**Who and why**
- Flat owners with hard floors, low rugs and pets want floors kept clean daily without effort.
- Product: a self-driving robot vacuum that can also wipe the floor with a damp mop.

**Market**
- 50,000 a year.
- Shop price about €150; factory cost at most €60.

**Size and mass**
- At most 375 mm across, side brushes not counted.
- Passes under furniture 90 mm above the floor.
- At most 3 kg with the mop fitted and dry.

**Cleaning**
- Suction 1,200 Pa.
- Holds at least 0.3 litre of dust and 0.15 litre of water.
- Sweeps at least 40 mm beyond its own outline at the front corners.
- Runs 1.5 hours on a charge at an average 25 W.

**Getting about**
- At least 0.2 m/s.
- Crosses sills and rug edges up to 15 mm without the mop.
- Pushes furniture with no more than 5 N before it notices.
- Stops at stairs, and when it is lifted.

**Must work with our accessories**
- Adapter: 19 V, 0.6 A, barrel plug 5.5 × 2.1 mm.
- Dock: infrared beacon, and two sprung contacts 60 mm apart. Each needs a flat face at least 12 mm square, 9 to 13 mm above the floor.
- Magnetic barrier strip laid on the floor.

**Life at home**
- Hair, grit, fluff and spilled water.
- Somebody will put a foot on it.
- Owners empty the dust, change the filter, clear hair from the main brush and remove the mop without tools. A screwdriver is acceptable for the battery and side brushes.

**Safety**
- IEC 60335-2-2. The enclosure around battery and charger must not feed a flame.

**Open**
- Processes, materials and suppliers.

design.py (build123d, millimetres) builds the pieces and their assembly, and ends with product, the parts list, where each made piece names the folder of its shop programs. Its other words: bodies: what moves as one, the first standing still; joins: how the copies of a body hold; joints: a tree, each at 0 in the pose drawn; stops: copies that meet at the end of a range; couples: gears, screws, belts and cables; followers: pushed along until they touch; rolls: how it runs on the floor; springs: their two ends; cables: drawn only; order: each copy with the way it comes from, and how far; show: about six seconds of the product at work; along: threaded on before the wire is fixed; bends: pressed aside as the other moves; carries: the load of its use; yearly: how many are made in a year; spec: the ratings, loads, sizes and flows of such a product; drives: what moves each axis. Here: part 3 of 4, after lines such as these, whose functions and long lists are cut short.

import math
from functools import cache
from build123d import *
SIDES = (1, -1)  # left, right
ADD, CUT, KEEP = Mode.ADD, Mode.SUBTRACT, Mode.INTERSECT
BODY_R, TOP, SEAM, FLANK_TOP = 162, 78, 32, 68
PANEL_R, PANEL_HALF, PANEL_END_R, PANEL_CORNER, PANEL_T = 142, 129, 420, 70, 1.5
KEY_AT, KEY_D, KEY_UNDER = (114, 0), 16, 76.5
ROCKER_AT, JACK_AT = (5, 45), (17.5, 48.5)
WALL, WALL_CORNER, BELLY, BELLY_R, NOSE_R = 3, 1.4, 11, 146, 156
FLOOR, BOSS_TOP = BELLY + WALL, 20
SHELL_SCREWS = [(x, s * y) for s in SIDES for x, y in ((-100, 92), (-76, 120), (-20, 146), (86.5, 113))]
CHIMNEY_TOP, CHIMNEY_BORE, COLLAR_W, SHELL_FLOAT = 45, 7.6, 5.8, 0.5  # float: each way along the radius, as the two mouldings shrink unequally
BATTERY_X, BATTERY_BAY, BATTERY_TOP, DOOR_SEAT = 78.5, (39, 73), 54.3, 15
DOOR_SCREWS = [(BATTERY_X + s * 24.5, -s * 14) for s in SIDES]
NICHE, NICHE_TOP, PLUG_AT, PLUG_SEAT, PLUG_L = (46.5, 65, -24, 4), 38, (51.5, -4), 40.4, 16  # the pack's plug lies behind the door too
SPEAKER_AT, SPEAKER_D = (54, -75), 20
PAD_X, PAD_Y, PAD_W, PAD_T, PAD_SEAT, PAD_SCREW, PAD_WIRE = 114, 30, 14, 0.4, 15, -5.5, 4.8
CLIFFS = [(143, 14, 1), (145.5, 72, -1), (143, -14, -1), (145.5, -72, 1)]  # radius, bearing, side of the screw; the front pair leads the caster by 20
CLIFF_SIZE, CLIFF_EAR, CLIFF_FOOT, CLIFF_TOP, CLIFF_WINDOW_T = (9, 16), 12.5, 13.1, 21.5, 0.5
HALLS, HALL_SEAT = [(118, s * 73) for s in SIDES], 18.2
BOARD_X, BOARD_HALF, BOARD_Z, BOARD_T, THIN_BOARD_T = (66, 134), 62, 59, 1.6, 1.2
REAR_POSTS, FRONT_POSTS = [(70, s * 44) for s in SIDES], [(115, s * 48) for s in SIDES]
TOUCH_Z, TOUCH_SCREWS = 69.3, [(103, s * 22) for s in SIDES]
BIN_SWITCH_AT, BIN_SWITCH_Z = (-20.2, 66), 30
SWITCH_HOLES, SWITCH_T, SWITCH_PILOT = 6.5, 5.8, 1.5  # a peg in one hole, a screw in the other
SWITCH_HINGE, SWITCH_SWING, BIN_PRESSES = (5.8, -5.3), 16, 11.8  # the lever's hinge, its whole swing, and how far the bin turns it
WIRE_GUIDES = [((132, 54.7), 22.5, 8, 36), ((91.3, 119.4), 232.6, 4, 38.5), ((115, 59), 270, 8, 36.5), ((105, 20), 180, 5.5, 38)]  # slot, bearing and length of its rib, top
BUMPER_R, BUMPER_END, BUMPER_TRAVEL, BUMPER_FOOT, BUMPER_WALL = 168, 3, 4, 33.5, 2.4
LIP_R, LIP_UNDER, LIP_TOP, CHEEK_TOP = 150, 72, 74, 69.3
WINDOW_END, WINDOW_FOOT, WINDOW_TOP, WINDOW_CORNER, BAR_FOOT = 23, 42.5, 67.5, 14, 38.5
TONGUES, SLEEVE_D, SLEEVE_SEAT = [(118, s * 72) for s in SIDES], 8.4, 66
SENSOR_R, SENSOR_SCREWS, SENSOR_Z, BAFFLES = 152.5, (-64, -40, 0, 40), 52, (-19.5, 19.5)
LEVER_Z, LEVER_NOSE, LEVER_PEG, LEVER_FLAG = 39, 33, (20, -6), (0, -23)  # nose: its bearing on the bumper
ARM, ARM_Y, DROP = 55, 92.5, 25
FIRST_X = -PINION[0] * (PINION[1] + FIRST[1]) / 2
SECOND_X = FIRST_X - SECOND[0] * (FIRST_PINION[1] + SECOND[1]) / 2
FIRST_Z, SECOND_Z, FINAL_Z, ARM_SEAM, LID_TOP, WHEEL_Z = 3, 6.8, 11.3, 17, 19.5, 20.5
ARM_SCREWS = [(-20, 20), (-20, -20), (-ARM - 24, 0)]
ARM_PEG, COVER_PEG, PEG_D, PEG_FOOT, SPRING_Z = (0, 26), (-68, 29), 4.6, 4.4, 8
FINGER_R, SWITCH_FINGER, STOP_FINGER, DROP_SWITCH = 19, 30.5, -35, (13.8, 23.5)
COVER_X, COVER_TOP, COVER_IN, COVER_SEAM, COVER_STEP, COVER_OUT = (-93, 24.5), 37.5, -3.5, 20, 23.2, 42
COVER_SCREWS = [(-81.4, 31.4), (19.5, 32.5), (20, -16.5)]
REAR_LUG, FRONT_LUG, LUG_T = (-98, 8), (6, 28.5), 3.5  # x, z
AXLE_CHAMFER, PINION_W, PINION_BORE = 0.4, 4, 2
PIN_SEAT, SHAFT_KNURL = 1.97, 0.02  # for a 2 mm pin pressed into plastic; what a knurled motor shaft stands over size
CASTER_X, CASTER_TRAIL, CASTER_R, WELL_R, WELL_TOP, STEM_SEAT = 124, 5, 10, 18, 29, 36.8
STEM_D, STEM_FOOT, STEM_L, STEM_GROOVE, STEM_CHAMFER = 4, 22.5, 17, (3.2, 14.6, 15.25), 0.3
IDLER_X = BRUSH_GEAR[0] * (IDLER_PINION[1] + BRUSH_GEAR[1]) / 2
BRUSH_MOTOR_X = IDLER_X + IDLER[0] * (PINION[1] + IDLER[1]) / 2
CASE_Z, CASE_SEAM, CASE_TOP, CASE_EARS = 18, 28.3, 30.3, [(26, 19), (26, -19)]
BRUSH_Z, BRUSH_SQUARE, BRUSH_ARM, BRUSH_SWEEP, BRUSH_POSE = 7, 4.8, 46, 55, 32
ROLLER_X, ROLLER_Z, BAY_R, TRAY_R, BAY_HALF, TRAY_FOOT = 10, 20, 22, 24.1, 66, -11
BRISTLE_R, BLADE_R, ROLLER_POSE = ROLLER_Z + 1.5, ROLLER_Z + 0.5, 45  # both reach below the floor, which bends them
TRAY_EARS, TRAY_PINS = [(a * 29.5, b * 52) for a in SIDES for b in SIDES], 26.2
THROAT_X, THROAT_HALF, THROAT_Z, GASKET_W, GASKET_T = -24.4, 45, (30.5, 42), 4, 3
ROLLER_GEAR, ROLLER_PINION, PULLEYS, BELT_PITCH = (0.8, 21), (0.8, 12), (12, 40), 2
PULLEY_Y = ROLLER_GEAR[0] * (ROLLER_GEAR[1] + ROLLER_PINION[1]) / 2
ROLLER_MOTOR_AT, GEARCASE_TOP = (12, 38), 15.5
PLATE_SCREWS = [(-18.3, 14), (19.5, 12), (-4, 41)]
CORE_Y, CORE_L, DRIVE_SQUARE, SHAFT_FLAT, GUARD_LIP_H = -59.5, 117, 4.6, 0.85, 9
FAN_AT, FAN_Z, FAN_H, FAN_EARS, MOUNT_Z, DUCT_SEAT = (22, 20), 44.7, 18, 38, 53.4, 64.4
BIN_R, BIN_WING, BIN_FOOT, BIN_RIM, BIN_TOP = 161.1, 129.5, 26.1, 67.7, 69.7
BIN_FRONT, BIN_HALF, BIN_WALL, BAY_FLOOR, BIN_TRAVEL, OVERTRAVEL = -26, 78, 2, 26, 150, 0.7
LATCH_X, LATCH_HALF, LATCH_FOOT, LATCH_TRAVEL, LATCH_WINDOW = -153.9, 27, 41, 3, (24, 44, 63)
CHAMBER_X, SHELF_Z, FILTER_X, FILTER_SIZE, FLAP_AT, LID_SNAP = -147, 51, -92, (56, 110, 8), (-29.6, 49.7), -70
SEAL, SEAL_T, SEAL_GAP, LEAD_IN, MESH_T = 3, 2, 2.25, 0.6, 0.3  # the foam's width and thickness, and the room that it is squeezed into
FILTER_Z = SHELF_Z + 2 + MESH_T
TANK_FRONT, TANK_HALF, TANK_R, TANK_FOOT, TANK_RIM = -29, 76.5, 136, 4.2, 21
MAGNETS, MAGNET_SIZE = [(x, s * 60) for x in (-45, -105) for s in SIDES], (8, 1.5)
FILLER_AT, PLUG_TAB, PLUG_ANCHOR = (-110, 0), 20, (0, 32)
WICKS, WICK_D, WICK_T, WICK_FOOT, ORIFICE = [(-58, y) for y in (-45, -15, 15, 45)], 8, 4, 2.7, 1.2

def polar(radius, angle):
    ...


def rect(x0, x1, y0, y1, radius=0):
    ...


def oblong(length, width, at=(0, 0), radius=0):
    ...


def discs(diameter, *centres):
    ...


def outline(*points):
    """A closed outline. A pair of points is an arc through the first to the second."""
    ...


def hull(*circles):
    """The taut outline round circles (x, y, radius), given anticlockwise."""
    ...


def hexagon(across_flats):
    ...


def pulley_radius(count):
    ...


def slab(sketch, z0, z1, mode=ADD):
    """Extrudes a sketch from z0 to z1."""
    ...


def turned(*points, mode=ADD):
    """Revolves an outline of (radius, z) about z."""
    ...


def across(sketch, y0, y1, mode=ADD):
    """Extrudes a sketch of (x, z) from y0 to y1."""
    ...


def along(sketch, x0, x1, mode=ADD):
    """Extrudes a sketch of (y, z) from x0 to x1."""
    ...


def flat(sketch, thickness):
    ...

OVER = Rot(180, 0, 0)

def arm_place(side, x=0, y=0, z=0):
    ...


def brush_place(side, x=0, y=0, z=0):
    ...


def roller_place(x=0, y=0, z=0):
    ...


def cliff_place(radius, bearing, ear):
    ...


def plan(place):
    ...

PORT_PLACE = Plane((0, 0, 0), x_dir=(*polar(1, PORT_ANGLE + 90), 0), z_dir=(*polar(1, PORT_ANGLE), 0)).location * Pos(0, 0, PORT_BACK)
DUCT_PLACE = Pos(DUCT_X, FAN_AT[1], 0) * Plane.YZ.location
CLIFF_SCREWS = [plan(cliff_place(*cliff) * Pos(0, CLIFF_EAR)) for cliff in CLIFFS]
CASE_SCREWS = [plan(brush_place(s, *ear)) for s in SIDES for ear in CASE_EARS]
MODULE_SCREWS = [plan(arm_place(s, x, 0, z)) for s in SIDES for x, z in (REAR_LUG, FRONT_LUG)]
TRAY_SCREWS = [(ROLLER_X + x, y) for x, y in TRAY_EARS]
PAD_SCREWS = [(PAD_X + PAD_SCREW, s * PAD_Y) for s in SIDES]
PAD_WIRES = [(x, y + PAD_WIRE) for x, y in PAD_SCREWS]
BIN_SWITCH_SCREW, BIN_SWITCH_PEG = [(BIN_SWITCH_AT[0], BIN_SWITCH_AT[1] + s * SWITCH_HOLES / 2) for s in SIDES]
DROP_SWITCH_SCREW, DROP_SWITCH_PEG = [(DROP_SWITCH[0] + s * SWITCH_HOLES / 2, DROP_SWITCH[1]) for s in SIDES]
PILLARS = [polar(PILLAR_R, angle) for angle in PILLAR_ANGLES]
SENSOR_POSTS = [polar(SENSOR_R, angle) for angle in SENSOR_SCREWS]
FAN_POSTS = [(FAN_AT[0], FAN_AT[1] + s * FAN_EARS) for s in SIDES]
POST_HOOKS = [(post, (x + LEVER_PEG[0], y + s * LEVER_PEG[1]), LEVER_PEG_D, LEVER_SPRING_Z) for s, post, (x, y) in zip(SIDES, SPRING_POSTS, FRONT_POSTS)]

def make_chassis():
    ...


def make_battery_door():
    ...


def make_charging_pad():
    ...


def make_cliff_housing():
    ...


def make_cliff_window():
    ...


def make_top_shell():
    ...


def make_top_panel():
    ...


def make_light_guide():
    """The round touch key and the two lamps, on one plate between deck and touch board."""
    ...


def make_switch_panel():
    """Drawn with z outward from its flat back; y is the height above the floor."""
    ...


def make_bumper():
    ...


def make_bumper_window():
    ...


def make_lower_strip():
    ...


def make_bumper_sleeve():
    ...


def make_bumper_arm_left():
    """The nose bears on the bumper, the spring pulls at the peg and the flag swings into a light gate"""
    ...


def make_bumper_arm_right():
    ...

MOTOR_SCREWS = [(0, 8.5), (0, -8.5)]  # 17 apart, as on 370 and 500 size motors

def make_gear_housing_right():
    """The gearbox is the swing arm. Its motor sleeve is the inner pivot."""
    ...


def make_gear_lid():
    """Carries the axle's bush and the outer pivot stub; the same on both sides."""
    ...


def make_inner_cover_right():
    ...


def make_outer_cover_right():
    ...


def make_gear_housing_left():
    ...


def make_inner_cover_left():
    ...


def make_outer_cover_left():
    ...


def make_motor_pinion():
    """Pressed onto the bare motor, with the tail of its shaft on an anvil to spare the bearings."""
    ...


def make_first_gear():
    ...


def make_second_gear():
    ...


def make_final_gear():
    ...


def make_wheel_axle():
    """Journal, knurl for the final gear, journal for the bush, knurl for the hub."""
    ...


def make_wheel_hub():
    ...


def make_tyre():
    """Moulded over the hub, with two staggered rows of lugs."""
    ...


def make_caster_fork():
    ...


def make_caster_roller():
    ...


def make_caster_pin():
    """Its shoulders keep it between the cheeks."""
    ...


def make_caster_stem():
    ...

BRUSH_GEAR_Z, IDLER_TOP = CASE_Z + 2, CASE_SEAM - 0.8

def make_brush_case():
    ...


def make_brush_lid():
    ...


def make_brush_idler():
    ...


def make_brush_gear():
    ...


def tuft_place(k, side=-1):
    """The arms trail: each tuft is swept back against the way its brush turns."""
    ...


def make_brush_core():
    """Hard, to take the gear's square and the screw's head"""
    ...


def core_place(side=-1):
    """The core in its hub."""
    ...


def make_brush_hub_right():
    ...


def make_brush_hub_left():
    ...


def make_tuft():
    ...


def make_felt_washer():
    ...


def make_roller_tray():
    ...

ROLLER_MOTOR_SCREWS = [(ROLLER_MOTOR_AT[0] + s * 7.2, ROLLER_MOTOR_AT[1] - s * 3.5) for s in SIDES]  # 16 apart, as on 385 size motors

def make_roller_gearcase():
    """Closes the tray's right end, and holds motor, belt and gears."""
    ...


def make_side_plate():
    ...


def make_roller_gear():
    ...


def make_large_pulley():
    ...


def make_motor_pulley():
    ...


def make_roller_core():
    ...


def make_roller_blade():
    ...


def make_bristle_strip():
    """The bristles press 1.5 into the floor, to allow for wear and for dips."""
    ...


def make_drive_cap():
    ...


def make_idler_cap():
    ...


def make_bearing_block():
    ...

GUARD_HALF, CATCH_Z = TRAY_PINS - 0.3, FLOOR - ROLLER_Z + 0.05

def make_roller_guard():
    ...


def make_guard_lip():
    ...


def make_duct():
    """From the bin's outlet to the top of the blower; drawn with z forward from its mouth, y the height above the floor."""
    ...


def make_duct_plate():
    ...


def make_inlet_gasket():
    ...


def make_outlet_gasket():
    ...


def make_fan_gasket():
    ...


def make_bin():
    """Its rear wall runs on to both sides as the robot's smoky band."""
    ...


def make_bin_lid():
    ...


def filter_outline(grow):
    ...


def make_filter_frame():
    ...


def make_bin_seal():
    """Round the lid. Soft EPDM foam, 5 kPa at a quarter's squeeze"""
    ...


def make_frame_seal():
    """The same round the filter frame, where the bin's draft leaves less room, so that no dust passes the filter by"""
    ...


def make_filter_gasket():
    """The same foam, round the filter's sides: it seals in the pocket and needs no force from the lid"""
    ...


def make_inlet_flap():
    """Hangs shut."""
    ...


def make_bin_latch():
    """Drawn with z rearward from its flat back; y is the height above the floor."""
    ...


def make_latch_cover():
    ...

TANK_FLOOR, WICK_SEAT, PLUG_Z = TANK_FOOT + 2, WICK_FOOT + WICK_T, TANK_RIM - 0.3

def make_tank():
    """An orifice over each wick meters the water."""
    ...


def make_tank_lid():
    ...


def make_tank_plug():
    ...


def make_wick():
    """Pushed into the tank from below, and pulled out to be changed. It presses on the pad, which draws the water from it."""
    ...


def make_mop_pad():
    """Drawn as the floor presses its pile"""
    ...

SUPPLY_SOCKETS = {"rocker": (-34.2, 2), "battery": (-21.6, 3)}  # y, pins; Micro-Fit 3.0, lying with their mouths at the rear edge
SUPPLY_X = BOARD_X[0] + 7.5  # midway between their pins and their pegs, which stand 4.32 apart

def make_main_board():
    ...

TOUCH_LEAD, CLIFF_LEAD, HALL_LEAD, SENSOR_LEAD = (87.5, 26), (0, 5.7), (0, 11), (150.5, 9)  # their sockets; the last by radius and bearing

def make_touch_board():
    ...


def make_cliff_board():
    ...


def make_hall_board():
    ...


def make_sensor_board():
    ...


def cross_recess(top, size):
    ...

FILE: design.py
def tapping_screw(diameter, length):
    head, height = 1.9 * diameter, 0.83 * diameter
    with BuildPart() as screw:
        turned((0, -length), (0.1 * diameter, -length), (diameter / 2, 0.8 * diameter - length), (diameter / 2, 0), (head / 2, 0), (head / 2, 0.58 * height), (0.33 * head, height), (0, height))
        cross_recess(height, diameter)
    return screw.part


def machine_screw(diameter, length):
    height = 0.82 * diameter
    with BuildPart() as screw:
        turned((0, -length), (diameter / 2, -length), (diameter / 2, 0), (diameter, 0), (diameter, 0.45 * height), (0.58 * diameter, height), (0, height))
        cross_recess(height, diameter)
    return screw.part


def tube(outer, inner, length):
    return flat(discs(outer) - discs(inner), length)


def dowel(diameter, length):
    with BuildPart() as pin:
        slab(discs(diameter), 0, length)
        chamfer(pin.edges().filter_by(GeomType.CIRCLE), 0.2)
    return pin.part


TERMINALS = 3.5  # to each side


def motor_case(diameter, length, boss, shaft, holes, thread, encoder=False):
    """A can motor: its face on z = 0, its two terminals at the tail."""
    with BuildPart() as case:
        slab(discs(diameter), -length, 0)
        fillet(case.edges().filter_by(GeomType.CIRCLE), 0.8)
        slab(discs(boss), -length - 1.5, 1.6)
        slab(Sketch() + [oblong(2.5, 0.5, (diameter / 2 - 4, s * TERMINALS)) for s in SIDES], -length - 2.5, -length)
        if encoder:  # Hall board behind the end cap
            slab(discs(diameter - 1), -length - 3, -length - 1.5)
            slab(oblong(2, 4, (9, 0)) + oblong(10, 3, (0, 9)), -length - 6, -length - 3)
        slab(discs(shaft + 0.07), -length - 3, 2, CUT)
        slab(discs(thread, *holes), -3.5, 0, CUT)
    return case.part


def motor_rotor(length, shaft, reach, encoder=False, flatted=False):
    """The shaft's end has a flat for a pulley, or a knurl for a pinion."""
    with BuildPart() as rotor:
        slab(discs(shaft), -length - (3.5 if encoder else 1.5), reach)
        if not flatted:
            slab(discs(shaft + SHAFT_KNURL), reach - PINION_W, reach)
        chamfer(rotor.edges().sort_by(Axis.Z)[-1], 0.3)
        if flatted:
            slab(rect(SHAFT_FLAT, 2, -2, 2), reach - 8, reach, CUT)
        if encoder:  # magnet disc
            slab(discs(13), -length - 6, -length - 3.5)
    return rotor.part


def make_blower_case():
    scroll = hull((0, 0, 28.5), (2, 0, 29)) + rect(11, 31, 0, 32)
    with BuildPart() as case:
        slab(scroll, 0, FAN_H)
        slab(hull((0, FAN_EARS, 6), (0, -FAN_EARS, 6)) - discs(8, (0, FAN_EARS), (0, -FAN_EARS)), 12.7, 15.7)
        slab(hull((0, 0, 27), (2, 0, 27.5)) + rect(12.5, 29.5, 0, 33), 1.5, FAN_H - 1.5, CUT)
        slab(discs(30), FAN_H - 2, FAN_H, CUT)
        slab(discs(17), 1.5, 8.5)  # stator and bearings
        slab(discs(3.06), 2, 9, CUT)
    return case.part


def make_blower_impeller():
    with BuildPart() as impeller:
        turned((0, 2.2), (1.5, 2.2), (1.5, 8.8), (9, 8.8), (9, 2.2), (24.5, 2.2), (24.5, 3.2), (10.5, 3.2), (10.5, 9), (4, 12), (0, 12))
        blade = outline((13, 0), ((18.5, -3), (22, -9)), (22.7, -8.4), ((19.1, -2.3), (13, 0.9)))
        slab(Sketch() + [Rot(0, 0, 40 * k) * blade for k in range(9)], 3.2, 14.8)
        slab(discs(49) - discs(30), 14.8, 15.8)
    return impeller.part


@cache
def make_grommet():
    with BuildPart() as grommet:
        turned((2.3, 0), (5.3, 0), (5.3, 4), (4, 4), (4, 7), (5.3, 7), (5.3, DUCT_SEAT - MOUNT_Z), (2.3, DUCT_SEAT - MOUNT_Z))
    return grommet.part


def make_belt():
    loop = lambda grow: hull((0, PULLEY_Y, pulley_radius(PULLEYS[1]) + grow), (*ROLLER_MOTOR_AT, pulley_radius(PULLEYS[0]) + grow))
    return flat(loop(0.63) - loop(0), 5)


def make_battery():
    """Four 18650 cells and their protection board in shrink sleeve."""
    with BuildPart() as pack:
        across(rect(-18.6, 18.6, 0, 37.2, 9.2), -35.5, 35.5)
    return pack.part


def make_battery_socket():
    """Snaps into the niche's roof."""
    under = NICHE_TOP - PLUG_SEAT - 0.05
    with BuildPart() as socket:
        slab(oblong(8, 12), 0, 1.2)
        slab(oblong(5.8, 9.8), -10, 6)
        along(outline((-5.5, under), (-4.8, -6), (4.8, -6), (5.5, under)), -1.5, 1.5)
        slab(oblong(4.2, 8.2), -10, -2, CUT)
    return socket.part


def make_battery_plug():
    with BuildPart() as plug:
        slab(oblong(4.24, 8.24), -10, -2)
        slab(oblong(5.8, 9.8), -PLUG_L, -10)
    return plug.part


def make_battery_pad():
    return flat(oblong(24, 30, radius=2), 3)


@cache
def make_microswitch():
    """D2F: 12.8 x 6.5 x 5.8, with its holes 1.5 from the base. The lever lies on its -y side, the terminals on its +y side."""
    with BuildPart() as switch:
        slab(rect(-6.4, 6.4, -5, 1.5) - discs(2, (SWITCH_HOLES / 2, 0), (-SWITCH_HOLES / 2, 0)), -SWITCH_T / 2, SWITCH_T / 2)
        slab(Sketch() + [oblong(0.9, 3.5, (x, 3.25)) for x in (-5, 0, 5)], -0.25, 0.25)
    return switch.part


@cache
def make_switch_lever():
    """About its hinge."""
    with BuildPart() as lever:
        slab(discs(0.6) + Rot(0, 0, SWITCH_SWING) * rect(-12.7, 0, -0.15, 0.15), -2, 2)
    return lever.part


@cache
def make_light_gate():
    with BuildPart() as gate:
        slab(oblong(6.4, 13.4), -10.8, 0)
        slab(oblong(7, 5), -11, -3, CUT)
    return gate.part


def make_rocker_switch():
    with BuildPart() as switch:
        slab(oblong(10.5, 15, radius=0.6), 0, 1.5)
        slab(oblong(8.8, 13), -10, 0)
        along(outline((-5, 1.5), (5, 1.5), (5, 2), (0, 2.4), (-5, 4)), -3.4, 3.4)
        along(outline((-7.1, -1.55), (-6.4, -6), (6.4, -6), (7.1, -1.55)), -2, 2)  # snap wings
        slab(oblong(3.7, 0.5, (0, 2.5)) + oblong(3.7, 0.5, (0, -2.5)), -15, -10)
    return switch.part


def make_jack():
    with BuildPart() as jack:
        turned((0, -13), (3.25, -13), (3.25, -8), (4, -8), (4, 0), (5, 0), (5, 2), (2.85, 2), (2.85, -7), (1, -7), (1, 0.5), (0, 0.5))
    return jack.part


def make_speaker():
    with BuildPart() as speaker:
        turned((0, 1.2), (8.5, 0.6), (8.5, 0), (SPEAKER_D / 2, 0), (SPEAKER_D / 2, 2.6), (6, 3), (6, 4.6), (0, 4.6))
    return speaker.part


def make_pleated_filter():
    length, width, height = FILTER_SIZE
    with BuildPart() as pleats:
        slab(oblong(length, width, radius=0.5) - oblong(length - 4, width - 4), 0, height)
        folds = [(width * (k / 40 - 0.5) * 0.975, 0.5 + (height - 1.8) * (k % 2)) for k in range(41)]
        along(outline(*folds, *[(y, z + 0.9) for y, z in folds[::-1]]), 1 - length / 2, length / 2 - 1)
        slab(oblong(0.8, 14, (length / 2 - 1, 0)), height, height + 5)  # pull tab
    return pleats.part


def make_clip():
    return flat(discs(7) - discs(STEM_GROOVE[0]) - outline((0, 1.3), (4, 1.9), (4, -1.9), (0, -1.3)), 0.6)


# ---------------------------------------------------------------- Places
def from_above(points, z):
    return [Pos(x, y, z) for x, y in points]


def from_below(points, z):
    return [Pos(x, y, z) * OVER for x, y in points]


def arms(x=0, y=0, z=0):
    return [arm_place(s, x, y, z) for s in SIDES]


def brushes(x=0, y=0, z=0):
    return [brush_place(s, x, y, z) for s in SIDES]


def brush_hub_place(side):
    return Pos(*plan(brush_place(side))) * Rot(0, 0, -side * BRUSH_POSE)


def point(place):
    return [round(v, 3) for v in place.position]


def spring_ends(start, end, peg):
    """The hooks bear on the far sides of their pegs."""
    step = (Vector(end) - Vector(start)).normalized() * peg / 2
    return Vector(start) - step, Vector(end) + step


def spring_place(ends):
    return Plane(ends[0], z_dir=ends[1] - ends[0]).location


WHEEL_SPRINGS = [spring_ends(point(arm_place(s, *COVER_PEG, SPRING_Z)), point(arm_place(s, *ARM_PEG, SPRING_Z)), PEG_D) for s in SIDES]
LEVER_SPRINGS = [spring_ends((*post, z), (*peg, z), diameter) for post, peg, diameter, z in POST_HOOKS]
LATCH_SPRING = (Vector(LATCH_X - 2.2, 0, BIN_FOOT + BIN_WALL), Vector(LATCH_X - 2.2, 0, LATCH_FOOT))
KEY_SPRING = (Vector(*KEY_AT, TOUCH_Z + THIN_BOARD_T), Vector(*KEY_AT, KEY_UNDER))
SPRINGS = {  # wire, outside, active coils, free length (inside the hooks, if it pulls), ends
    "wheel": (0.9, 7, 43, 50, WHEEL_SPRINGS[0]),
    "bumper": (0.4, 4, 45, 25, LEVER_SPRINGS[0]),
    "latch": (0.4, 4, 8, 16.5, LATCH_SPRING),
    "key": (0.8, 12.4, 3, 8.5, KEY_SPRING),
}


def coil(name):
    wire, outside, _, _, (start, end) = SPRINGS[name]
    return tube(outside, outside - 2 * wire, (end - start).length)


def make_wheel_spring():
    return coil("wheel")


def make_bumper_spring():
    return coil("bumper")


def make_latch_spring():
    return coil("latch")


def make_key_spring():
    """The touch key's electrode: it reaches from its pad up to the key's skin."""
    return coil("key")


WHEEL_MOTOR, BRUSH_MOTOR, ROLLER_MOTOR = (24.4, 30.8), (32, 19.5), (27.7, 37.8)  # 370, 500 and 385 size cans
WHEEL_MOTORS = [place * Rot(0, 0, 90 + 90 * s) for s, place in zip(SIDES, arms())]
BRUSH_MOTORS = [place * Rot(0, 180, 0) for place in brushes(BRUSH_MOTOR_X, 0, CASE_TOP)]
ROLLER_MOTOR_HOLES = [(x - ROLLER_MOTOR_AT[0], y - ROLLER_MOTOR_AT[1]) for x, y in ROLLER_MOTOR_SCREWS]
SWITCHES = [*[Pos(*point(place)) * Rot(90, 0, 0) for place in arms(*DROP_SWITCH, COVER_IN + 2 + SWITCH_T / 2)], Pos(*BIN_SWITCH_AT, BIN_SWITCH_Z + SWITCH_T / 2) * Rot(0, 0, -90)]
SWITCH_LEVERS = [place * Pos(*SWITCH_HINGE) * Rot(0, 0, -pressed) for place, pressed in zip(SWITCHES, (0, 0, BIN_PRESSES))]
GATES = [(x + 4.2, y + s * LEVER_FLAG[1]) for s, (x, y) in zip(SIDES, FRONT_POSTS)]
ROLLER_PLACE = Pos(ROLLER_X, CORE_Y, ROLLER_Z) * Rot(-90, 0, 0) * Rot(0, 0, ROLLER_POSE)
BEARING_PLACE = Pos(ROLLER_X, BAY_HALF + 1, ROLLER_Z) * Rot(-90, 0, 0)
TRAY_PLACE, FAN_PLACE = Pos(ROLLER_X, 0, ROLLER_Z), Pos(*FAN_AT, FAN_Z)
CASTER_AXIS = Pos(CASTER_X - CASTER_TRAIL, 0, CASTER_R) * Rot(90, 0, 0)
LATCH_PLACE = Plane((LATCH_X, 0, 0), x_dir=(0, -1, 0), z_dir=(-1, 0, 0)).location
HALL_PLACES = [Pos(x, y, HALL_SEAT) * Rot(0, 0, 90 + s * 110) for s, (x, y) in zip(SIDES, HALLS)]
CLIFF_PLACES = [cliff_place(*cliff) for cliff in CLIFFS]
HOOK_STRIPS = [(-38, 0), (-80, 0), (-112, 0)]

if __name__ == "__main__":
    long_screw, screw = tapping_screw(2.9, 16), tapping_screw(2.9, 9.5)
    slim_screw, small_screw, short_screw = tapping_screw(2.2, 8), tapping_screw(2.2, 6.5), tapping_screw(2.2, 5)
    wheel_motor, wheel_rotor = motor_case(*WHEEL_MOTOR, 6.4, 2, MOTOR_SCREWS, 2, True), motor_rotor(WHEEL_MOTOR[1], 2, FIRST_Z + PINION_W - 0.4, True)
    brush_motor, brush_rotor = motor_case(*BRUSH_MOTOR, 6.4, 2, MOTOR_SCREWS, 2), motor_rotor(BRUSH_MOTOR[1], 2, 1.9 + PINION_W)
    pinion, motor_screw, gear_pin, idler_pin = make_motor_pinion(), machine_screw(2, 5), dowel(2, 16), dowel(2, 12)
    first_gear, second_gear, final_gear, axle, tyre = make_first_gear(), make_second_gear(), make_final_gear(), make_wheel_axle(), make_tyre()
    brush_case, brush_lid, idler, brush_gear, tuft = make_brush_case(), make_brush_lid(), make_brush_idler(), make_brush_gear(), make_tuft()
    cliff_housing, cliff_board, hall_board, magnet = make_cliff_housing(), make_cliff_board(), make_hall_board(), dowel(*MAGNET_SIZE)
    cliff_window, tape = make_cliff_window(), flat(oblong(12, 110), 0.6)
    assembly = Compound(children=[
        Location() * make_chassis(),  # Chassis-1
        Location() * make_top_shell(),  # Top shell-1
        Pos(0, 0, TOP - PANEL_T) * make_top_panel(),  # Top panel-1
        Location() * make_light_guide(),  # Light guide-1
        spring_place(KEY_SPRING) * make_key_spring(),  # Key spring-1
        Pos(0, 0, TOUCH_Z) * make_touch_board(),  # Touch board-1
        *[place * small_screw for place in from_below(TOUCH_SCREWS, TOUCH_Z)],  # Touch screw
        *[place * screw for place in from_below(SHELL_SCREWS, CHIMNEY_TOP - WALL)],  # Shell screw
        PORT_PLACE * make_switch_panel(),  # Switch panel-1
        PORT_PLACE * Pos(*ROCKER_AT, 1.5) * make_rocker_switch(),  # Rocker switch-1
        PORT_PLACE * Pos(*JACK_AT, 1.5) * make_jack(),  # Charging jack-1
        PORT_PLACE * Pos(*JACK_AT, -4) * Rot(0, 0, 30) * flat(hexagon(13) - discs(8), 4),  # Jack nut-1
        Pos(0, 0, BOARD_Z) * make_main_board(),  # Main board-1
        *[place * make_light_gate() for place in from_above(GATES, BOARD_Z)],  # Light gate
        *[place * screw for place in from_above(REAR_POSTS + FRONT_POSTS, BOARD_Z + BOARD_T)],  # Board screw
        Pos(BATTERY_X, 0, DOOR_SEAT) * make_battery(),  # Battery-1
        Pos(*PLUG_AT, PLUG_SEAT) * make_battery_socket(),  # Battery socket-1
        Pos(*PLUG_AT, PLUG_SEAT) * make_battery_plug(),  # Battery plug-1
        Pos(BATTERY_X + 2, 0, BATTERY_TOP - 3) * make_battery_pad(),  # Battery pad-1
        Pos(BATTERY_X, 0, DOOR_SEAT - 2) * make_battery_door(),  # Battery door-1
        *[place * small_screw for place in from_below(DOOR_SCREWS, DOOR_SEAT - 2)],  # Door screw
        *[Pos(PAD_X, s * PAD_Y, BELLY) * make_charging_pad() for s in SIDES],  # Charging pad
        *[place * short_screw for place in from_below(PAD_SCREWS, PAD_SEAT)],  # Pad screw
        *[place * cliff_housing for place in CLIFF_PLACES],  # Cliff housing
        *[place * Pos(0, 0, CLIFF_FOOT - CLIFF_WINDOW_T) * cliff_window for place in CLIFF_PLACES],  # Cliff window
        *[place * Pos(0, 0, CLIFF_TOP + 1) * Rot(0, 180, 0) * cliff_board for place in CLIFF_PLACES],  # Cliff board
        *[place * slim_screw for place in from_above(CLIFF_SCREWS, CLIFF_TOP + 1)],  # Cliff screw
        *[place * hall_board for place in HALL_PLACES],  # Hall board
        *[place * small_screw for place in from_above(HALLS, HALL_SEAT + THIN_BOARD_T)],  # Hall screw
        Pos(*SPEAKER_AT, FLOOR) * make_speaker(),  # Speaker-1
        *[place * make_microswitch() for place in SWITCHES],  # Microswitch
        *[place * make_switch_lever() for place in SWITCH_LEVERS],  # Switch lever

        *[place * tapping_screw(1.9, 10) for place in (*arms(*DROP_SWITCH_SCREW, COVER_IN + 2 + SWITCH_T), Pos(*BIN_SWITCH_SCREW, BIN_SWITCH_Z + SWITCH_T))],  # Switch screw
        Location() * make_bumper(),  # Bumper-1
        Location() * make_bumper_window(),  # Bumper window-1
        Location() * make_lower_strip(),  # Lower strip-1
        *[place * small_screw for place in from_below(PILLARS, BAR_FOOT - 2)],  # Strip screw
        Pos(0, 0, SENSOR_Z) * make_sensor_board(),  # Sensor board-1
        *[place * small_screw for place in from_below(SENSOR_POSTS, SENSOR_Z)],  # Sensor screw
        *[place * make_bumper_sleeve() for place in from_above(TONGUES, 0)],  # Bumper sleeve
        *[place * screw for place in from_below(TONGUES, SLEEVE_SEAT - 1.5)],  # Sleeve screw
        Pos(*FRONT_POSTS[0], LEVER_Z) * make_bumper_arm_left(),  # Bumper arm left-1
        Pos(*FRONT_POSTS[1], LEVER_Z) * make_bumper_arm_right(),  # Bumper arm right-1
        *[spring_place(ends) * make_bumper_spring() for ends in LEVER_SPRINGS],  # Bumper spring
        arm_place(1) * make_inner_cover_left(),  # Inner cover left-1
        arm_place(-1) * make_inner_cover_right(),  # Inner cover right-1
        arm_place(1) * make_outer_cover_left(),  # Outer cover left-1
        arm_place(-1) * make_outer_cover_right(),  # Outer cover right-1
        *[arm_place(s, *at, COVER_STEP) * screw for s in SIDES for at in COVER_SCREWS],  # Cover screw
        *[place * screw for place in from_above(MODULE_SCREWS, BOSS_TOP + LUG_T)],  # Module screw
        arm_place(1) * make_gear_housing_left(),  # Gear housing left-1
        arm_place(-1) * make_gear_housing_right(),  # Gear housing right-1
        *[place * make_gear_lid() for place in arms()],  # Gear lid
        *[arm_place(s, *at, LID_TOP) * slim_screw for s in SIDES for at in ARM_SCREWS],  # Lid screw
        *[place * wheel_motor for place in WHEEL_MOTORS],  # Wheel motor
        *[place * wheel_rotor for place in WHEEL_MOTORS],  # Wheel rotor
        *[arm_place(s, *at, 2) * motor_screw for s in SIDES for at in MOTOR_SCREWS],  # Motor screw
        *[place * pinion for place in arms(z=FIRST_Z)],  # Motor pinion
        *[arm_place(s, x, 0, z) * gear_pin for s in SIDES for x, z in ((FIRST_X, 1), (SECOND_X, 2))],  # Gear pin
        *[place * first_gear for place in arms(FIRST_X, 0, FIRST_Z)],  # First gear
        *[place * second_gear for place in arms(SECOND_X, 0, SECOND_Z)],  # Second gear
        *[place * final_gear for place in arms(-ARM, 0, FINAL_Z)],  # Final gear
        *[place * axle for place in arms(-ARM)],  # Wheel axle
        *[place * tube(9, 6, 4) for place in arms(-ARM, 0, ARM_SEAM)],  # Axle bush
        *[place * tube(7, 4, 4) for place in arms(-ARM, 0, FINAL_Z - 4.2)],  # Inner bush
        *[place * make_wheel_hub() for place in arms(-ARM, 0, WHEEL_Z)],  # Wheel hub
        *[place * tyre for place in arms(-ARM, 0, WHEEL_Z)],  # Tyre
        *[spring_place(ends) * make_wheel_spring() for ends in WHEEL_SPRINGS],  # Wheel spring
        Pos(CASTER_X, 0, 0) * make_caster_fork(),  # Caster fork-1
        Pos(CASTER_X, 0, STEM_FOOT) * make_caster_stem(),  # Caster stem-1
        Pos(CASTER_X, 0, STEM_FOOT + STEM_GROOVE[1]) * make_clip(),  # Stem clip-1
        CASTER_AXIS * make_caster_roller(),  # Caster roller-1
        CASTER_AXIS * make_caster_pin(),  # Caster pin-1
        *[place * brush_case for place in brushes()],  # Brush case
        *[place * brush_lid for place in brushes()],  # Brush lid
        *[place * long_screw for place in from_above(CASE_SCREWS, CASE_TOP)],  # Case screw
        *[place * brush_motor for place in BRUSH_MOTORS],  # Brush motor
        *[place * brush_rotor for place in BRUSH_MOTORS],  # Brush rotor
        *[motor * Pos(*at, 2) * motor_screw for motor in BRUSH_MOTORS for at in MOTOR_SCREWS],  # Motor screw
        *[place * Pos(0, 0, 2.3) * pinion for place in BRUSH_MOTORS],  # Motor pinion
        *[place * idler_pin for place in brushes(IDLER_X, 0, CASE_Z - 0.8)],  # Idler pin
        *[place * OVER * idler for place in brushes(IDLER_X, 0, IDLER_TOP)],  # Brush idler
        *[place * brush_gear for place in brushes()],  # Brush gear
        *[place * make_felt_washer() for place in brushes(z=BELLY - 1)],  # Felt washer
        *[brush_hub_place(s) * core_place(s) * make_brush_core() for s in SIDES],  # Brush core
        brush_hub_place(1) * make_brush_hub_left(),  # Brush hub left-1
        brush_hub_place(-1) * make_brush_hub_right(),  # Brush hub right-1
        *[brush_hub_place(s) * tuft_place(k, s) * tuft for s in SIDES for k in range(2)],  # Tuft
        *[place * OVER * small_screw for place in brushes(z=BRUSH_Z - 2)],  # Brush screw
        TRAY_PLACE * make_roller_tray(),  # Roller tray-1
        *[place * screw for place in from_above(TRAY_SCREWS, BOSS_TOP + 2.5)],  # Tray screw
        roller_place() * make_roller_gearcase(),  # Roller gearcase-1
        *[roller_place(s * TRAY_PINS, 0, 2) * small_screw for s in SIDES],  # Gearcase screw
        roller_place() * make_side_plate(),  # Side plate-1
        *[roller_place(*at, GEARCASE_TOP + 2) * small_screw for at in PLATE_SCREWS],  # Plate screw
        roller_place(*ROLLER_MOTOR_AT) * motor_case(*ROLLER_MOTOR, 10, 2.3, ROLLER_MOTOR_HOLES, 2.5),  # Roller motor-1
        roller_place(*ROLLER_MOTOR_AT) * motor_rotor(ROLLER_MOTOR[1], 2.3, 14.5, flatted=True),  # Roller rotor-1
        *[roller_place(*at, 2) * machine_screw(2.5, 5) for at in ROLLER_MOTOR_SCREWS],  # Roller motor screw
        roller_place(*ROLLER_MOTOR_AT) * make_motor_pulley(),  # Motor pulley-1
        roller_place(0, PULLEY_Y, -1.5) * dowel(2, 18),  # Pulley pin-1
        roller_place(0, PULLEY_Y) * make_large_pulley(),  # Large pulley-1
        roller_place(z=8.7) * make_belt(),  # Belt-1
        roller_place(z=-2) * tube(12.3, 10, 4),  # Gear bearing inner ring-1
        roller_place(z=-2) * tube(15, 12.4, 4),  # Gear bearing outer ring-1
        roller_place() * make_roller_gear(),  # Roller gear-1
        ROLLER_PLACE * make_roller_core(),  # Roller core-1
        *[ROLLER_PLACE * Rot(0, 0, turn) * make_roller_blade() for turn in (0, 180)],  # Roller blade
        *[ROLLER_PLACE * Rot(0, 0, turn) * make_bristle_strip() for turn in (90, 270)],  # Bristle strip
        ROLLER_PLACE * OVER * make_drive_cap(),  # Drive cap-1
        ROLLER_PLACE * Pos(0, 0, CORE_L) * make_idler_cap(),  # Idler cap-1
        BEARING_PLACE * Pos(0, 0, -15) * dowel(3, 18),  # Roller pin-1
        BEARING_PLACE * tube(4.3, 3, 3),  # Bearing inner ring-1
        BEARING_PLACE * tube(7, 4.4, 3),  # Bearing outer ring-1
        BEARING_PLACE * make_bearing_block(),  # Bearing block-1
        TRAY_PLACE * make_roller_guard(),  # Roller guard-1
        Pos(ROLLER_X - GUARD_HALF - 1, 0, GUARD_LIP_H / 2) * Plane.YZ.location * make_guard_lip(),  # Guard lip-1
        Pos(THROAT_X - GASKET_T, 0, 0) * Plane.YZ.location * make_inlet_gasket(),  # Inlet gasket-1
        FAN_PLACE * make_blower_case(),  # Blower case-1
        FAN_PLACE * make_blower_impeller(),  # Blower impeller-1
        *[place * make_grommet() for place in from_above(FAN_POSTS, MOUNT_Z)],  # Grommet
        FAN_PLACE * Pos(0, 0, FAN_H) * make_fan_gasket(),  # Fan gasket-1
        DUCT_PLACE * make_duct(),  # Duct-1
        DUCT_PLACE * make_duct_plate(),  # Duct plate-1
        DUCT_PLACE * Pos(0, 0, -2 - GASKET_T) * make_outlet_gasket(),  # Outlet gasket-1
        *[place * small_screw for place in from_above(FAN_POSTS, DUCT_SEAT + 2)],  # Duct screw
        Location() * make_bin(),  # Bin-1
        Location() * make_bin_lid(),  # Bin lid-1
        Pos(0, 0, SHELF_Z) * make_filter_frame(),  # Filter frame-1
        Pos(FILTER_X, 0, SHELF_Z + 2) * flat(filter_outline(0), MESH_T),  # Mesh screen-1
        Pos(0, 0, SHELF_Z + 2) * make_frame_seal(),  # Frame seal-1
        Pos(0, 0, BIN_RIM - 1 - SEAL_T) * make_bin_seal(),  # Bin seal-1
        Pos(FILTER_X, 0, FILTER_Z + 2) * make_filter_gasket(),  # Filter gasket-1
        Pos(FILTER_X, 0, FILTER_Z) * make_pleated_filter(),  # Pleated filter-1
        Pos(FLAP_AT[0], 0, FLAP_AT[1]) * Rot(0, 90, 0) * make_inlet_flap(),  # Inlet flap-1
        LATCH_PLACE * make_bin_latch(),  # Bin latch-1
        spring_place(LATCH_SPRING) * make_latch_spring(),  # Latch spring-1
        Pos(0, 0, BIN_RIM) * make_latch_cover(),  # Latch cover-1
        Location() * make_tank(),  # Tank-1
        Location() * make_tank_lid(),  # Tank lid-1
        Pos(*FILLER_AT, PLUG_Z) * make_tank_plug(),  # Tank plug-1
        *[place * make_wick() for place in from_above(WICKS, WICK_FOOT)],  # Wick
        *[place * magnet for z in (BAY_FLOOR - WALL, BAY_FLOOR - WALL - MAGNET_SIZE[1]) for place in from_above(MAGNETS, z)],  # Magnet
        *[place * tape for place in from_above(HOOK_STRIPS, TANK_FOOT - 0.6)],  # Hook strip
        *[place * tape for place in from_above(HOOK_STRIPS, TANK_FOOT - 1.2)],  # Loop strip
        Pos(0, 0, TANK_FOOT - 4.2) * make_mop_pad(),  # Mop pad-1
    ])


# ---------------------------------------------------------------- Wiring
SOCKETS = {  # on the main board: x, y, turn, pins, pitch
    **{f"{name} {side}": (x, s * (BOARD_HALF - 4.5), 0, pins, pitch) for s, side in zip(SIDES, ("left", "right"))
       for name, x, pins, pitch in (("wheel", 80, 5, 2), ("drop", 90.5, 2, 1.25), ("brush", 97.5, 2, 2), ("side cliff", 105.5, 4, 1.25), ("hall", 113.5, 3, 1.25))},
    **{name: (BOARD_X[0] + 4.5, y, 90, pins, pitch) for name, y, pins, pitch in (
        ("jack", -9.8, 3, 2), ("roller", -1, 2, 2.5), ("speaker", 6.1, 2, 1.25), ("fan", 14.4, 4, 2), ("bin", 22.7, 2, 1.25), ("touch", 30.1, 5, 1.25))},
    **{name: (SUPPLY_X, y, 90, pins, 3) for name, (y, pins) in SUPPLY_SOCKETS.items()},
    **{name: (BOARD_X[1] - 4.5, y, 90, pins, pitch) for name, y, pins, pitch in (("front cliff right", -35, 4, 1.25), ("pads", 0, 3, 2), ("bumper", 13.5, 9, 1.25), ("front cliff left", 35, 4, 1.25))},
}
UP, DOWN = (0, 0, 1), (0, 0, -1)


def strand(diameter, colour, path, first, last, body="frame"):
    ways = [Vector(first), *((b - a).normalized() + (c - b).normalized() for a, b, c in zip(path, path[1:], path[2:])), Vector(last)]
    return {"d": diameter, "finish": f"{colour} plastic", "through": [[body if k == 0 else "frame", [round(v, 1) for v in p], [round(v, 2) for v in w.normalized()]] for k, (p, w) in enumerate(zip(path, ways))]}


def wire(socket, pin, diameter, colour, start, way, points, body="frame"):
    """A wire from its terminal, by way of the points, down into one end (pin 1 or -1) of its socket on the main board."""
    x, y, turn, pins, pitch = SOCKETS[socket]
    row = Vector(*polar(-pin, turn), 0)
    path = [Vector(start), *(Vector(p) + (row + Vector(0, 0, pin)) * 0.45 * diameter for p in points), Vector(x, y, BOARD_Z + BOARD_T) + row * (pins - 1) * pitch / 2]
    return strand(diameter, colour, path, way, DOWN, body)


def pack_wire(pin, colour):
    """From the pack to its plug, long enough to draw the pack out first."""
    x, y = PLUG_AT
    path = [(BATTERY_X - 18.6, y - 15 + pin, 34), (x + 2 + pin, y - 16 + pin, 27), (x + pin, y - 11, 18.5), (x + pin, y - 4, 18), (x, y - 3 * pin, PLUG_SEAT - PLUG_L)]
    return strand(1.8, colour, [Vector(p) for p in path], (-1, 0, -0.3), UP)


def lead(socket, diameter, colour, middle, half, way, *points, body="frame"):
    """Feed and return side by side, from two terminals half to each side of a place; the signal cores are drawn as part of the feed"""
    return [wire(socket, s, diameter, shade, point(middle * Pos(*[s * v for v in half])), way, points, body) for s, shade in zip(SIDES, (colour, "black"))]


def tail(motor):
    diameter, length = motor
    return Pos(diameter / 2 - 4, 0, -length - 2.5)


def side_leads(s, side, k):
    at = lambda x, y, z: (x, s * y, z)
    cliff = Pos(*CLIFF_LEAD, CLIFF_TOP + 1)
    front_guide, side_guide, hall_guide, pad_guide = (at(*slot, top - 2.5) for slot, _, _, top in WIRE_GUIDES)
    return [
        *lead(f"wheel {side}", 1.5, "orange", Pos(*at(ARM, ARM_Y - 35.3, 44.5)), (-3, 0, 0), UP, at(53, 58, 56), at(57, 61, 66), at(70, 59, 70), body=f"{side} arm"),
        *lead(f"drop {side}", 0.9, "green", SWITCHES[k] * Pos(0, 5, 0), (-5, 0, 0), (0, 0, 1), at(66.4, 91, 65), at(66.4, 86, 65), at(71, 78, 66), at(86, 64, 68)),
        *lead(f"brush {side}", 1.1, "red", BRUSH_MOTORS[k] * tail(BRUSH_MOTOR), (0, TERMINALS, 0), UP, at(95, 69.5, 61), at(97, 63.5, 67.5)),
        *lead(f"side cliff {side}", 1.1, "yellow", CLIFF_PLACES[1 + 2 * k] * cliff, (1.9, 0, 0), UP, at(60, 134, 34), at(80, 127, 36), side_guide, at(98.5, 112, 39), at(103, 80, 59), at(105, 64, 68)),
        *lead(f"front cliff {side}", 1.1, "yellow", CLIFF_PLACES[2 * k] * cliff, (1.9, 0, 0), UP, at(135, 47.5, 32), front_guide, at(130.5, 58, 38), at(131, 56, 48), at(132, 52, 60), at(131, 42, 68)),
        *lead(f"hall {side}", 1, "white", HALL_PLACES[k] * Pos(*HALL_LEAD, THIN_BOARD_T), (1.25, 0, 0), UP, at(120, 59.5, 31), hall_guide, at(110.5, 60.5, 37), at(109.5, 66, 46), at(110.5, 66, 61), at(112.5, 62, 67)),
        wire("pads", -s, 1.2, "black" if s > 0 else "red", (*PAD_WIRES[k], PAD_SEAT + PAD_T), UP, [(*PAD_WIRES[k], 24), at(105.5, 23.5, 33), pad_guide, at(105.5, 13, 40), at(111, 8, 47), at(128, 3, 51), at(138, 2, 59), at(134.5, 1, 67)]),
    ]


# Supply: four lithium cells, 14.4 V and 3.4 Ah, protected in the pack, through a time-lag 6.3 A fuse, the rocker and a shunt to the motor rail: 1.6 A in usual
# work, 2.4 A with every drive at its rating, 6.2 A with all stalled. Plugs (8.5 A) and 20 AWG leads bear that; above 3 A for a second the controller stops the drives.
# A step-down converter gives 3.3 V, 0.3 A for controller and sensors. Jack or pads bring 19 V to a MAX1873 charger, which holds 0.6 A and 16.8 V +-0.75 % by itself;
# it charges through the rocker, so that it can't drain the pack of a robot that is switched off;
# the controller reads the pack's voltage and temperature, and ends the charge. Wheel motors (1.2 A stalled): a DRV8871 bridge each, with the Hall encoder on the
# same lead. Roller (2 A) and side brushes (0.4 A): a MOSFET and freewheel diode each, with shunts. The left brush's socket has its poles changed over, so that both
# brushes sweep inward. Pulses hold the 12 V motors to their voltage. Blower (1 A): its own driver, speed by PWM. Drop, bin, cliff, Hall, bumper and touch leads go to
# controller inputs; a dropped wheel stops all drives, and the rocker cuts them. No plug of a supply fits a motor's socket. The touch and bumper leads are long
# enough to be plugged with the top standing beside the chassis, and then lie in loops over the board.
CABLES = [
    *[cable for k, (s, side) in enumerate(zip(SIDES, ("left", "right"))) for cable in side_leads(s, side, k)],
    pack_wire(1, "red"), pack_wire(-1, "black"),
    *lead("battery", 1.8, "red", Pos(*PLUG_AT, PLUG_SEAT + 6), (0, -3, 0), UP, (52, -10, 55), (56, -20, 63), (68, -21.6, 65.5)),
    *lead("rocker", 1.8, "red", PORT_PLACE * Pos(*ROCKER_AT, -13.5), (0, 2.5, 0), (0.35, 0.93, 0), (-46, -112, 53), (-43, -94, 55), (-34, -86, 55), (-20, -86, 55), (10, -86, 55), (34, -86, 55), (44, -81, 55), (51, -68, 57), (53, -44, 62), (58, -35, 64.5), (68, -34.2, 65.5)),
    *lead("jack", 1.2, "red", PORT_PLACE * Pos(*JACK_AT, -11.5), (0, 1.5, 0), (0.1, 1, 0), (-42, -115, 49), (-42, -94, 50), (-34, -86, 50), (-20, -86, 50), (10, -86, 50), (34, -86, 50), (42, -81, 50.5), (46, -64, 53), (48, -36, 64), (55, -18, 69), (65, -10.5, 68.5)),
    *lead("roller", 1.4, "blue", roller_place(*ROLLER_MOTOR_AT) * tail(ROLLER_MOTOR), (0, TERMINALS, 0), (0.3, 1, 0), (42, -15, 61), (54, -5, 66), (64, -1.5, 68.5)),
    *lead("fan", 1.4, "red", Pos(FAN_AT[0] + 31, FAN_AT[1], 52), (0, -1.5, 0), (1, 0, 0.6), (55.3, 19.5, 57.5), (59, 17, 64), (65, 15, 68.5)),
    *lead("speaker", 0.9, "white", Pos(SPEAKER_AT[0], SPEAKER_AT[1] + 8, FLOOR + 2.8), (1.5, 0, 0), (0, 0.8, 0.6), (53, -56, 19.5), (52.5, -48, 25), (52, -38, 37), (50, -24, 48), (55, -11, 58), (60, 3, 62.5), (66, 6, 67)),
    *lead("bin", 0.9, "green", SWITCHES[2] * Pos(0, 5, 0), (5, 0, 0), (0.4, 0, 1), (-6, 70, 46), (8, 73, 50), (42, 66, 64), (58, 36, 68), (66, 24, 67)),
    *lead("touch", 1, "white", Pos(*TOUCH_LEAD, TOUCH_Z), (0, -2.5, 0), DOWN, (94, 30, 65.5), (104, 24, 65), (106, 0, 65), (104, -32, 65), (95, -46, 65.5), (85, -34, 66), (79, -6, 66), (75.5, 12, 66.5), (75.5, 24, 67), (73.5, 29.5, 68)),
    *lead("bumper", 1.4, "grey", Rot(0, 0, SENSOR_LEAD[1]) * Pos(SENSOR_LEAD[0], 0, SENSOR_Z + BOARD_T), (0, -5, 0), UP, (143, 19, 63), (141, 6, 66), (139, -18, 66), (124, -28, 66), (113, -20, 66), (112, 5, 66), (112, 30, 66), (120, 36, 66), (123, 25, 66), (126.5, 16, 66.5), body="bumper"),
]


# ---------------------------------------------------------------- The product
def made(name, material, finish, **more):
    return {name: {"folder": name.lower().replace(" ", "_"), "material": material, "finish": finish, **more}}


def bought(name, what, finish=None, material=None, grams=None, **more):
    return {name: {"bought": what, **{key: value for key, value in dict(finish=finish, material=material, grams=grams).items() if value}, **more}}


def copies(name, *numbers):
    return [f"{name}-{n}" for n in numbers]


def run(name, first, count):
    return copies(name, *range(first, first + count))


def put(names, way=None, travel=30, **more):
    return {"put": [names] if isinstance(names, str) else names, **({"from": list(way), "travel": travel} if way else {}), **more}


def tapped(holes, diameter, pitch):
    return [{"male": False, "d": diameter, "pitch": pitch, "from": [x, y, 0], "to": [x, y, -3.5]} for x, y in holes]


def hinge(name, on, place, axis, **more):
    return {"name": name, "type": "hinge", "on": on, "moves": name, "at": point(place), "axis": list(axis), **more}


def mesh(follows, drive, follower, driver, follower_gear, driver_gear):
    return {"follows": follows, "drive": drive, "ratio": -driver_gear[1] / follower_gear[1], "between": [follower, driver]}


BLACK, SILVER, WHITE, GREY, SMOKE, STEEL = "black plastic", "#b4c2d4 paint", "white plastic", "grey plastic", "#4a3f38 plastic", "steel"
BLUE, POM, STAINLESS = "#2f5fb0 plastic", "acetal (POM)", "stainless steel 304"
PIECES = {name: piece for entry in [
    *[made(name, "ABS", BLACK) for name in (
        "Wheel hub", "Roller guard", "Roller core", "Drive cap", "Idler cap", "Duct", "Duct plate", "Brush core")],
    *[made(name, "PC-ABS V0", BLACK) for name in (  # these close the case round battery and charger
        "Chassis", "Battery door", "Switch panel", "Lower strip", "Inner cover left", "Inner cover right", "Outer cover left", "Outer cover right",
        "Gear housing left", "Gear housing right", "Gear lid", "Roller tray", "Roller gearcase", "Side plate", "Cliff housing")],
    *[made(name, "PC-ABS V0", SILVER) for name in ("Top shell", "Bumper")],
    *[made(name, "ABS", BLUE) for name in ("Brush lid", "Tank", "Tank lid")], made("Brush case", POM, BLUE),
    *[made(name, "PC", SMOKE) for name in ("Bin", "Bin lid", "Latch cover")],  # a V-0 grade, as for top panel, bumper window and light guide
    *[made(name, POM, WHITE) for name in ("Bumper sleeve", "Bumper arm left", "Bumper arm right", "First gear", "Final gear", "Brush idler", "Large pulley", "Motor pulley", "Caster roller")],
    *[made(name, "PA6", WHITE) for name in ("Second gear", "Brush gear", "Roller gear")],
    *[made(name, "FR4", "green plastic") for name in ("Main board", "Touch board", "Sensor board", "Cliff board", "Hall board")],
    *[made(name, "spring steel", STEEL) for name in ("Wheel spring", "Bumper spring", "Latch spring", "Key spring")],
    *[made(name, "foam", "dark grey foam") for name in ("Inlet gasket", "Outlet gasket", "Fan gasket", "Filter gasket", "Bin seal", "Frame seal", "Battery pad")],
    *[made(name, "felt", "grey felt") for name in ("Felt washer", "Wick")],
    *[made(name, "TPE", "black rubber") for name in ("Brush hub left", "Brush hub right")],
    *[made(name, "steel C45", "nickel") for name in ("Wheel axle", "Caster stem")],
    made("Top panel", "PC", "#161618 plastic"), made("Bumper window", "PC", "#2b2420 plastic"), made("Light guide", "PC", "#b9bcc0 plastic"), made("Cliff window", "PC", "clear"),
    made("Bin latch", POM, BLACK), made("Bearing block", POM, GREY), made("Caster fork", "PA6", BLACK), made("Filter frame", "ABS", GREY), made("Inlet flap", "PP", GREY),
    made("Tyre", "TPE", "dark grey rubber"), made("Roller blade", "TPE", "grey rubber"), made("Guard lip", "rubber", "grey rubber"), made("Tank plug", "silicone", "grey rubber"),
    made("Mop pad", "fabric", "#6fa8d0 fabric"), made("Motor pinion", "brass C360", "brass"), made("Charging pad", "brass C260", "nickel"), made("Caster pin", STAINLESS, STAINLESS),
    *[bought(f"{name} screw", "TAPPING 2.9x9.5") for name in ("Shell", "Board", "Sleeve", "Cover", "Module", "Tray")],
    *[bought(f"{name} screw", "TAPPING 2.2x6.5") for name in ("Door", "Strip", "Sensor", "Brush", "Gearcase", "Plate", "Duct", "Touch", "Hall")],
    *[bought(f"{name} screw", "TAPPING 2.2x8") for name in ("Cliff", "Lid")],
    bought("Pad screw", "TAPPING 2.2x5"), bought("Case screw", "TAPPING 2.9x16"), bought("Switch screw", "TAPPING 1.9x10"),
    bought("Motor screw", "ISO7045 M2x5"), bought("Roller motor screw", "ISO7045 M2.5x5"),  # both with a locking patch
    bought("Gear pin", "ISO2338 2x16"), bought("Idler pin", "ISO2338 2x12"), bought("Pulley pin", "ISO2338 2x18"),
    bought("Roller pin", "pin 3 x 18, knurled at one end", STEEL, "steel"),
    bought("Stem clip", "DIN6799 3.2"), bought("Magnet", "MAGNET 8x1.5"), bought("Charging jack", "JACK 5.5x2.1"), bought("Jack nut", "ISO4035 M8x1"),
    bought("Bearing inner ring", "BEARING 683"), bought("Bearing outer ring", "BEARING 683"),
    bought("Gear bearing inner ring", "BEARING 6700"), bought("Gear bearing outer ring", "BEARING 6700"),  # 2RS: sealed on both sides
    bought("Axle bush", "sintered bush ISO 2795 6 x 9 x 4", "bronze", "sintered bronze"),
    bought("Inner bush", "sintered bush ISO 2795 4 x 7 x 4", "bronze", "sintered bronze"),
    bought("Wheel motor", "DC motor 370 size 12 V 3 W with Hall encoder and knurled shaft", STEEL, "steel", 62, threads=tapped(MOTOR_SCREWS, 2, 0.4)),
    bought("Wheel rotor", "DC motor 370 size 12 V 3 W with Hall encoder and knurled shaft", STEEL, "steel"),
    bought("Brush motor", "DC motor 500 size 12 V 1 W with knurled shaft", STEEL, "steel", 45, threads=tapped(MOTOR_SCREWS, 2, 0.4)), bought("Brush rotor", "DC motor 500 size 12 V 1 W with knurled shaft", STEEL, "steel"),
    bought("Roller motor", "DC motor 385 size 14.4 V 8 W with D-shaft", STEEL, "steel", 80, threads=tapped(ROLLER_MOTOR_HOLES, 2.5, 0.45)), bought("Roller rotor", "DC motor 385 size 14.4 V 8 W with D-shaft", STEEL, "steel"),
    bought("Blower case", "brushless blower motor 14.4 V 15 W", BLACK, "PBT-GF30", 72), bought("Blower impeller", "brushless blower motor 14.4 V 15 W", WHITE, "PBT-GF30", 18),
    bought("Battery", "lithium-ion battery pack 4S 18650 14.4 V 3400 mAh with protection and thermistor", "blue plastic", "PVC", 212),
    bought("Battery socket", "panel socket, 3 pins of 3.0 pitch, 8.5 A", WHITE, "PA6"), bought("Battery plug", "friction-lock plug, 3 pins of 3.0 pitch, 8.5 A", WHITE, "PA6"),
    bought("Belt", "toothed belt 110-2GT-5", "black rubber", "rubber"), bought("Grommet", "rubber grommet mount 4.6 x 10.6 x 11", "black rubber", "rubber"),
    bought("Microswitch", "lever microswitch D2F 30 V 0.1 A", BLACK, "PBT-GF30", 0.5), bought("Switch lever", "lever microswitch D2F 30 V 0.1 A", STEEL, STAINLESS),
    bought("Light gate", "slotted optical sensor ITR9608", BLACK, "PC", 1), bought("Rocker switch", "rocker switch KCD11 13 x 9, 24 V 6 A", BLACK, "PA6", 2),
    bought("Speaker", "speaker 20 mm 8 ohm 0.5 W", BLACK, "ABS", 3),
    bought("Tuft", "nylon bristle tuft", "#5a544e plastic", "nylon bristle", 0.3, flexible=True), bought("Bristle strip", "nylon strip brush with T foot", "#3a6fb0 plastic", "nylon bristle", 3, flexible=True),
    bought("Mesh screen", "nylon filter mesh", GREY, "fabric", 1), bought("Pleated filter", "pleated air filter 110 x 56 x 8", "white paper", "paper", 12),
    bought("Hook strip", "hook and loop tape 12 mm", BLACK, "PA6"), bought("Loop strip", "hook and loop tape 12 mm", "white fabric", "fabric"),
] for name, piece in entry.items()}

X, Y, Z = (1, 0, 0), (0, 1, 0), UP
BODIES = {
    "frame": ["Chassis-1"],
    "bumper": ["Bumper-1", "Bumper window-1", "Lower strip-1", "Sensor board-1", *run("Strip screw", 1, 6), *run("Sensor screw", 1, 4)],
    "caster": ["Caster fork-1", "Caster stem-1", "Stem clip-1", "Caster pin-1"],
    "caster roller": ["Caster roller-1"],
    "roller": ["Roller core-1", "Roller gear-1", "Drive cap-1", "Idler cap-1", "Roller pin-1", "Bearing inner ring-1", "Gear bearing inner ring-1", *run("Roller blade", 1, 2), *run("Bristle strip", 1, 2)],
    "large pulley": ["Large pulley-1"],
    "roller rotor": ["Roller rotor-1", "Motor pulley-1"],
    "fan": ["Blower impeller-1"],
    "bin": ["Bin-1", "Bin lid-1", "Filter frame-1", "Mesh screen-1", "Filter gasket-1", "Pleated filter-1", "Latch cover-1", "Latch spring-1", "Bin seal-1", "Frame seal-1"],
    "bin latch": ["Bin latch-1"],
    "flap": ["Inlet flap-1"],
    "bin lever": ["Switch lever-3"],
}
JOINTS = [
    # The sprung arms hold the bumper out and an obstacle pushes it in; struck at one side it also rocks in its two slots
    {"name": "bumper", "type": "slide", "on": "frame", "moves": "bumper", "at": [TONGUES[0][0], 0, LIP_UNDER], "axis": [-1, 0, 0], "range": [0, BUMPER_TRAVEL], "holds_by": "load"},
    hinge("caster", "frame", Pos(CASTER_X, 0, STEM_SEAT - 4), Z),
    hinge("caster roller", "caster", CASTER_AXIS, Y),
    hinge("roller", "frame", TRAY_PLACE, Y),
    hinge("large pulley", "frame", roller_place(0, PULLEY_Y, 8), Y),
    hinge("roller rotor", "frame", roller_place(*ROLLER_MOTOR_AT), Y),
    hinge("fan", "frame", FAN_PLACE * Pos(0, 0, 5), Z),
    {"name": "bin", "type": "slide", "on": "frame", "moves": "bin", "at": [FILTER_X, 0, BAY_FLOOR], "axis": [-1, 0, 0], "range": [-OVERTRAVEL, BIN_TRAVEL], "comes_out": True, "after": {"bin latch": LATCH_TRAVEL}},
    {"name": "bin latch", "type": "slide", "on": "bin", "moves": "bin latch", "at": [LATCH_X - 2, 0, 55], "axis": list(DOWN), "range": [0, LATCH_TRAVEL]},
    hinge("flap", "bin", Pos(FLAP_AT[0], 0, FLAP_AT[1]), Y, range=[-1, 90], slack=True, holds_by="load"),
    hinge("bin lever", "frame", SWITCH_LEVERS[2], DOWN, range=[-BIN_PRESSES, SWITCH_SWING - BIN_PRESSES]),
]
STOPS = [
    *[{"joint": "bumper", "at": at, "between": ["Bumper-1", "Bumper sleeve-1"]} for at in (0, BUMPER_TRAVEL)],
    {"joint": "bin", "at": -OVERTRAVEL, "between": ["Bin-1", "Chassis-1"]},
    {"joint": "bin latch", "at": 0, "between": ["Bin latch-1", "Latch cover-1"]},
    {"joint": "bin latch", "at": LATCH_TRAVEL, "between": ["Bin latch-1", "Bin-1"]},
]
COUPLES = [
    mesh("large pulley", "roller", "Large pulley-1", "Roller gear-1", ROLLER_PINION, ROLLER_GEAR),
    {"follows": "roller rotor", "drive": "large pulley", "between": ["Motor pulley-1", "Large pulley-1"], "belt": "Belt-1"},
]
DRIVES = [
    {"joint": "roller", "by": ["Roller motor-1", "Roller rotor-1"], "rated": 0.04, "peak": 0.15, "speed": 7200, "brake": False},
    {"joint": "fan", "by": ["Blower case-1", "Blower impeller-1"], "rated": 0.0055, "peak": 0.012, "speed": 108000, "brake": False},
]
COILS = [{"copy": "Latch spring-1", "from": ["bin", list(LATCH_SPRING[0])], "to": ["bin latch", list(LATCH_SPRING[1])]}]
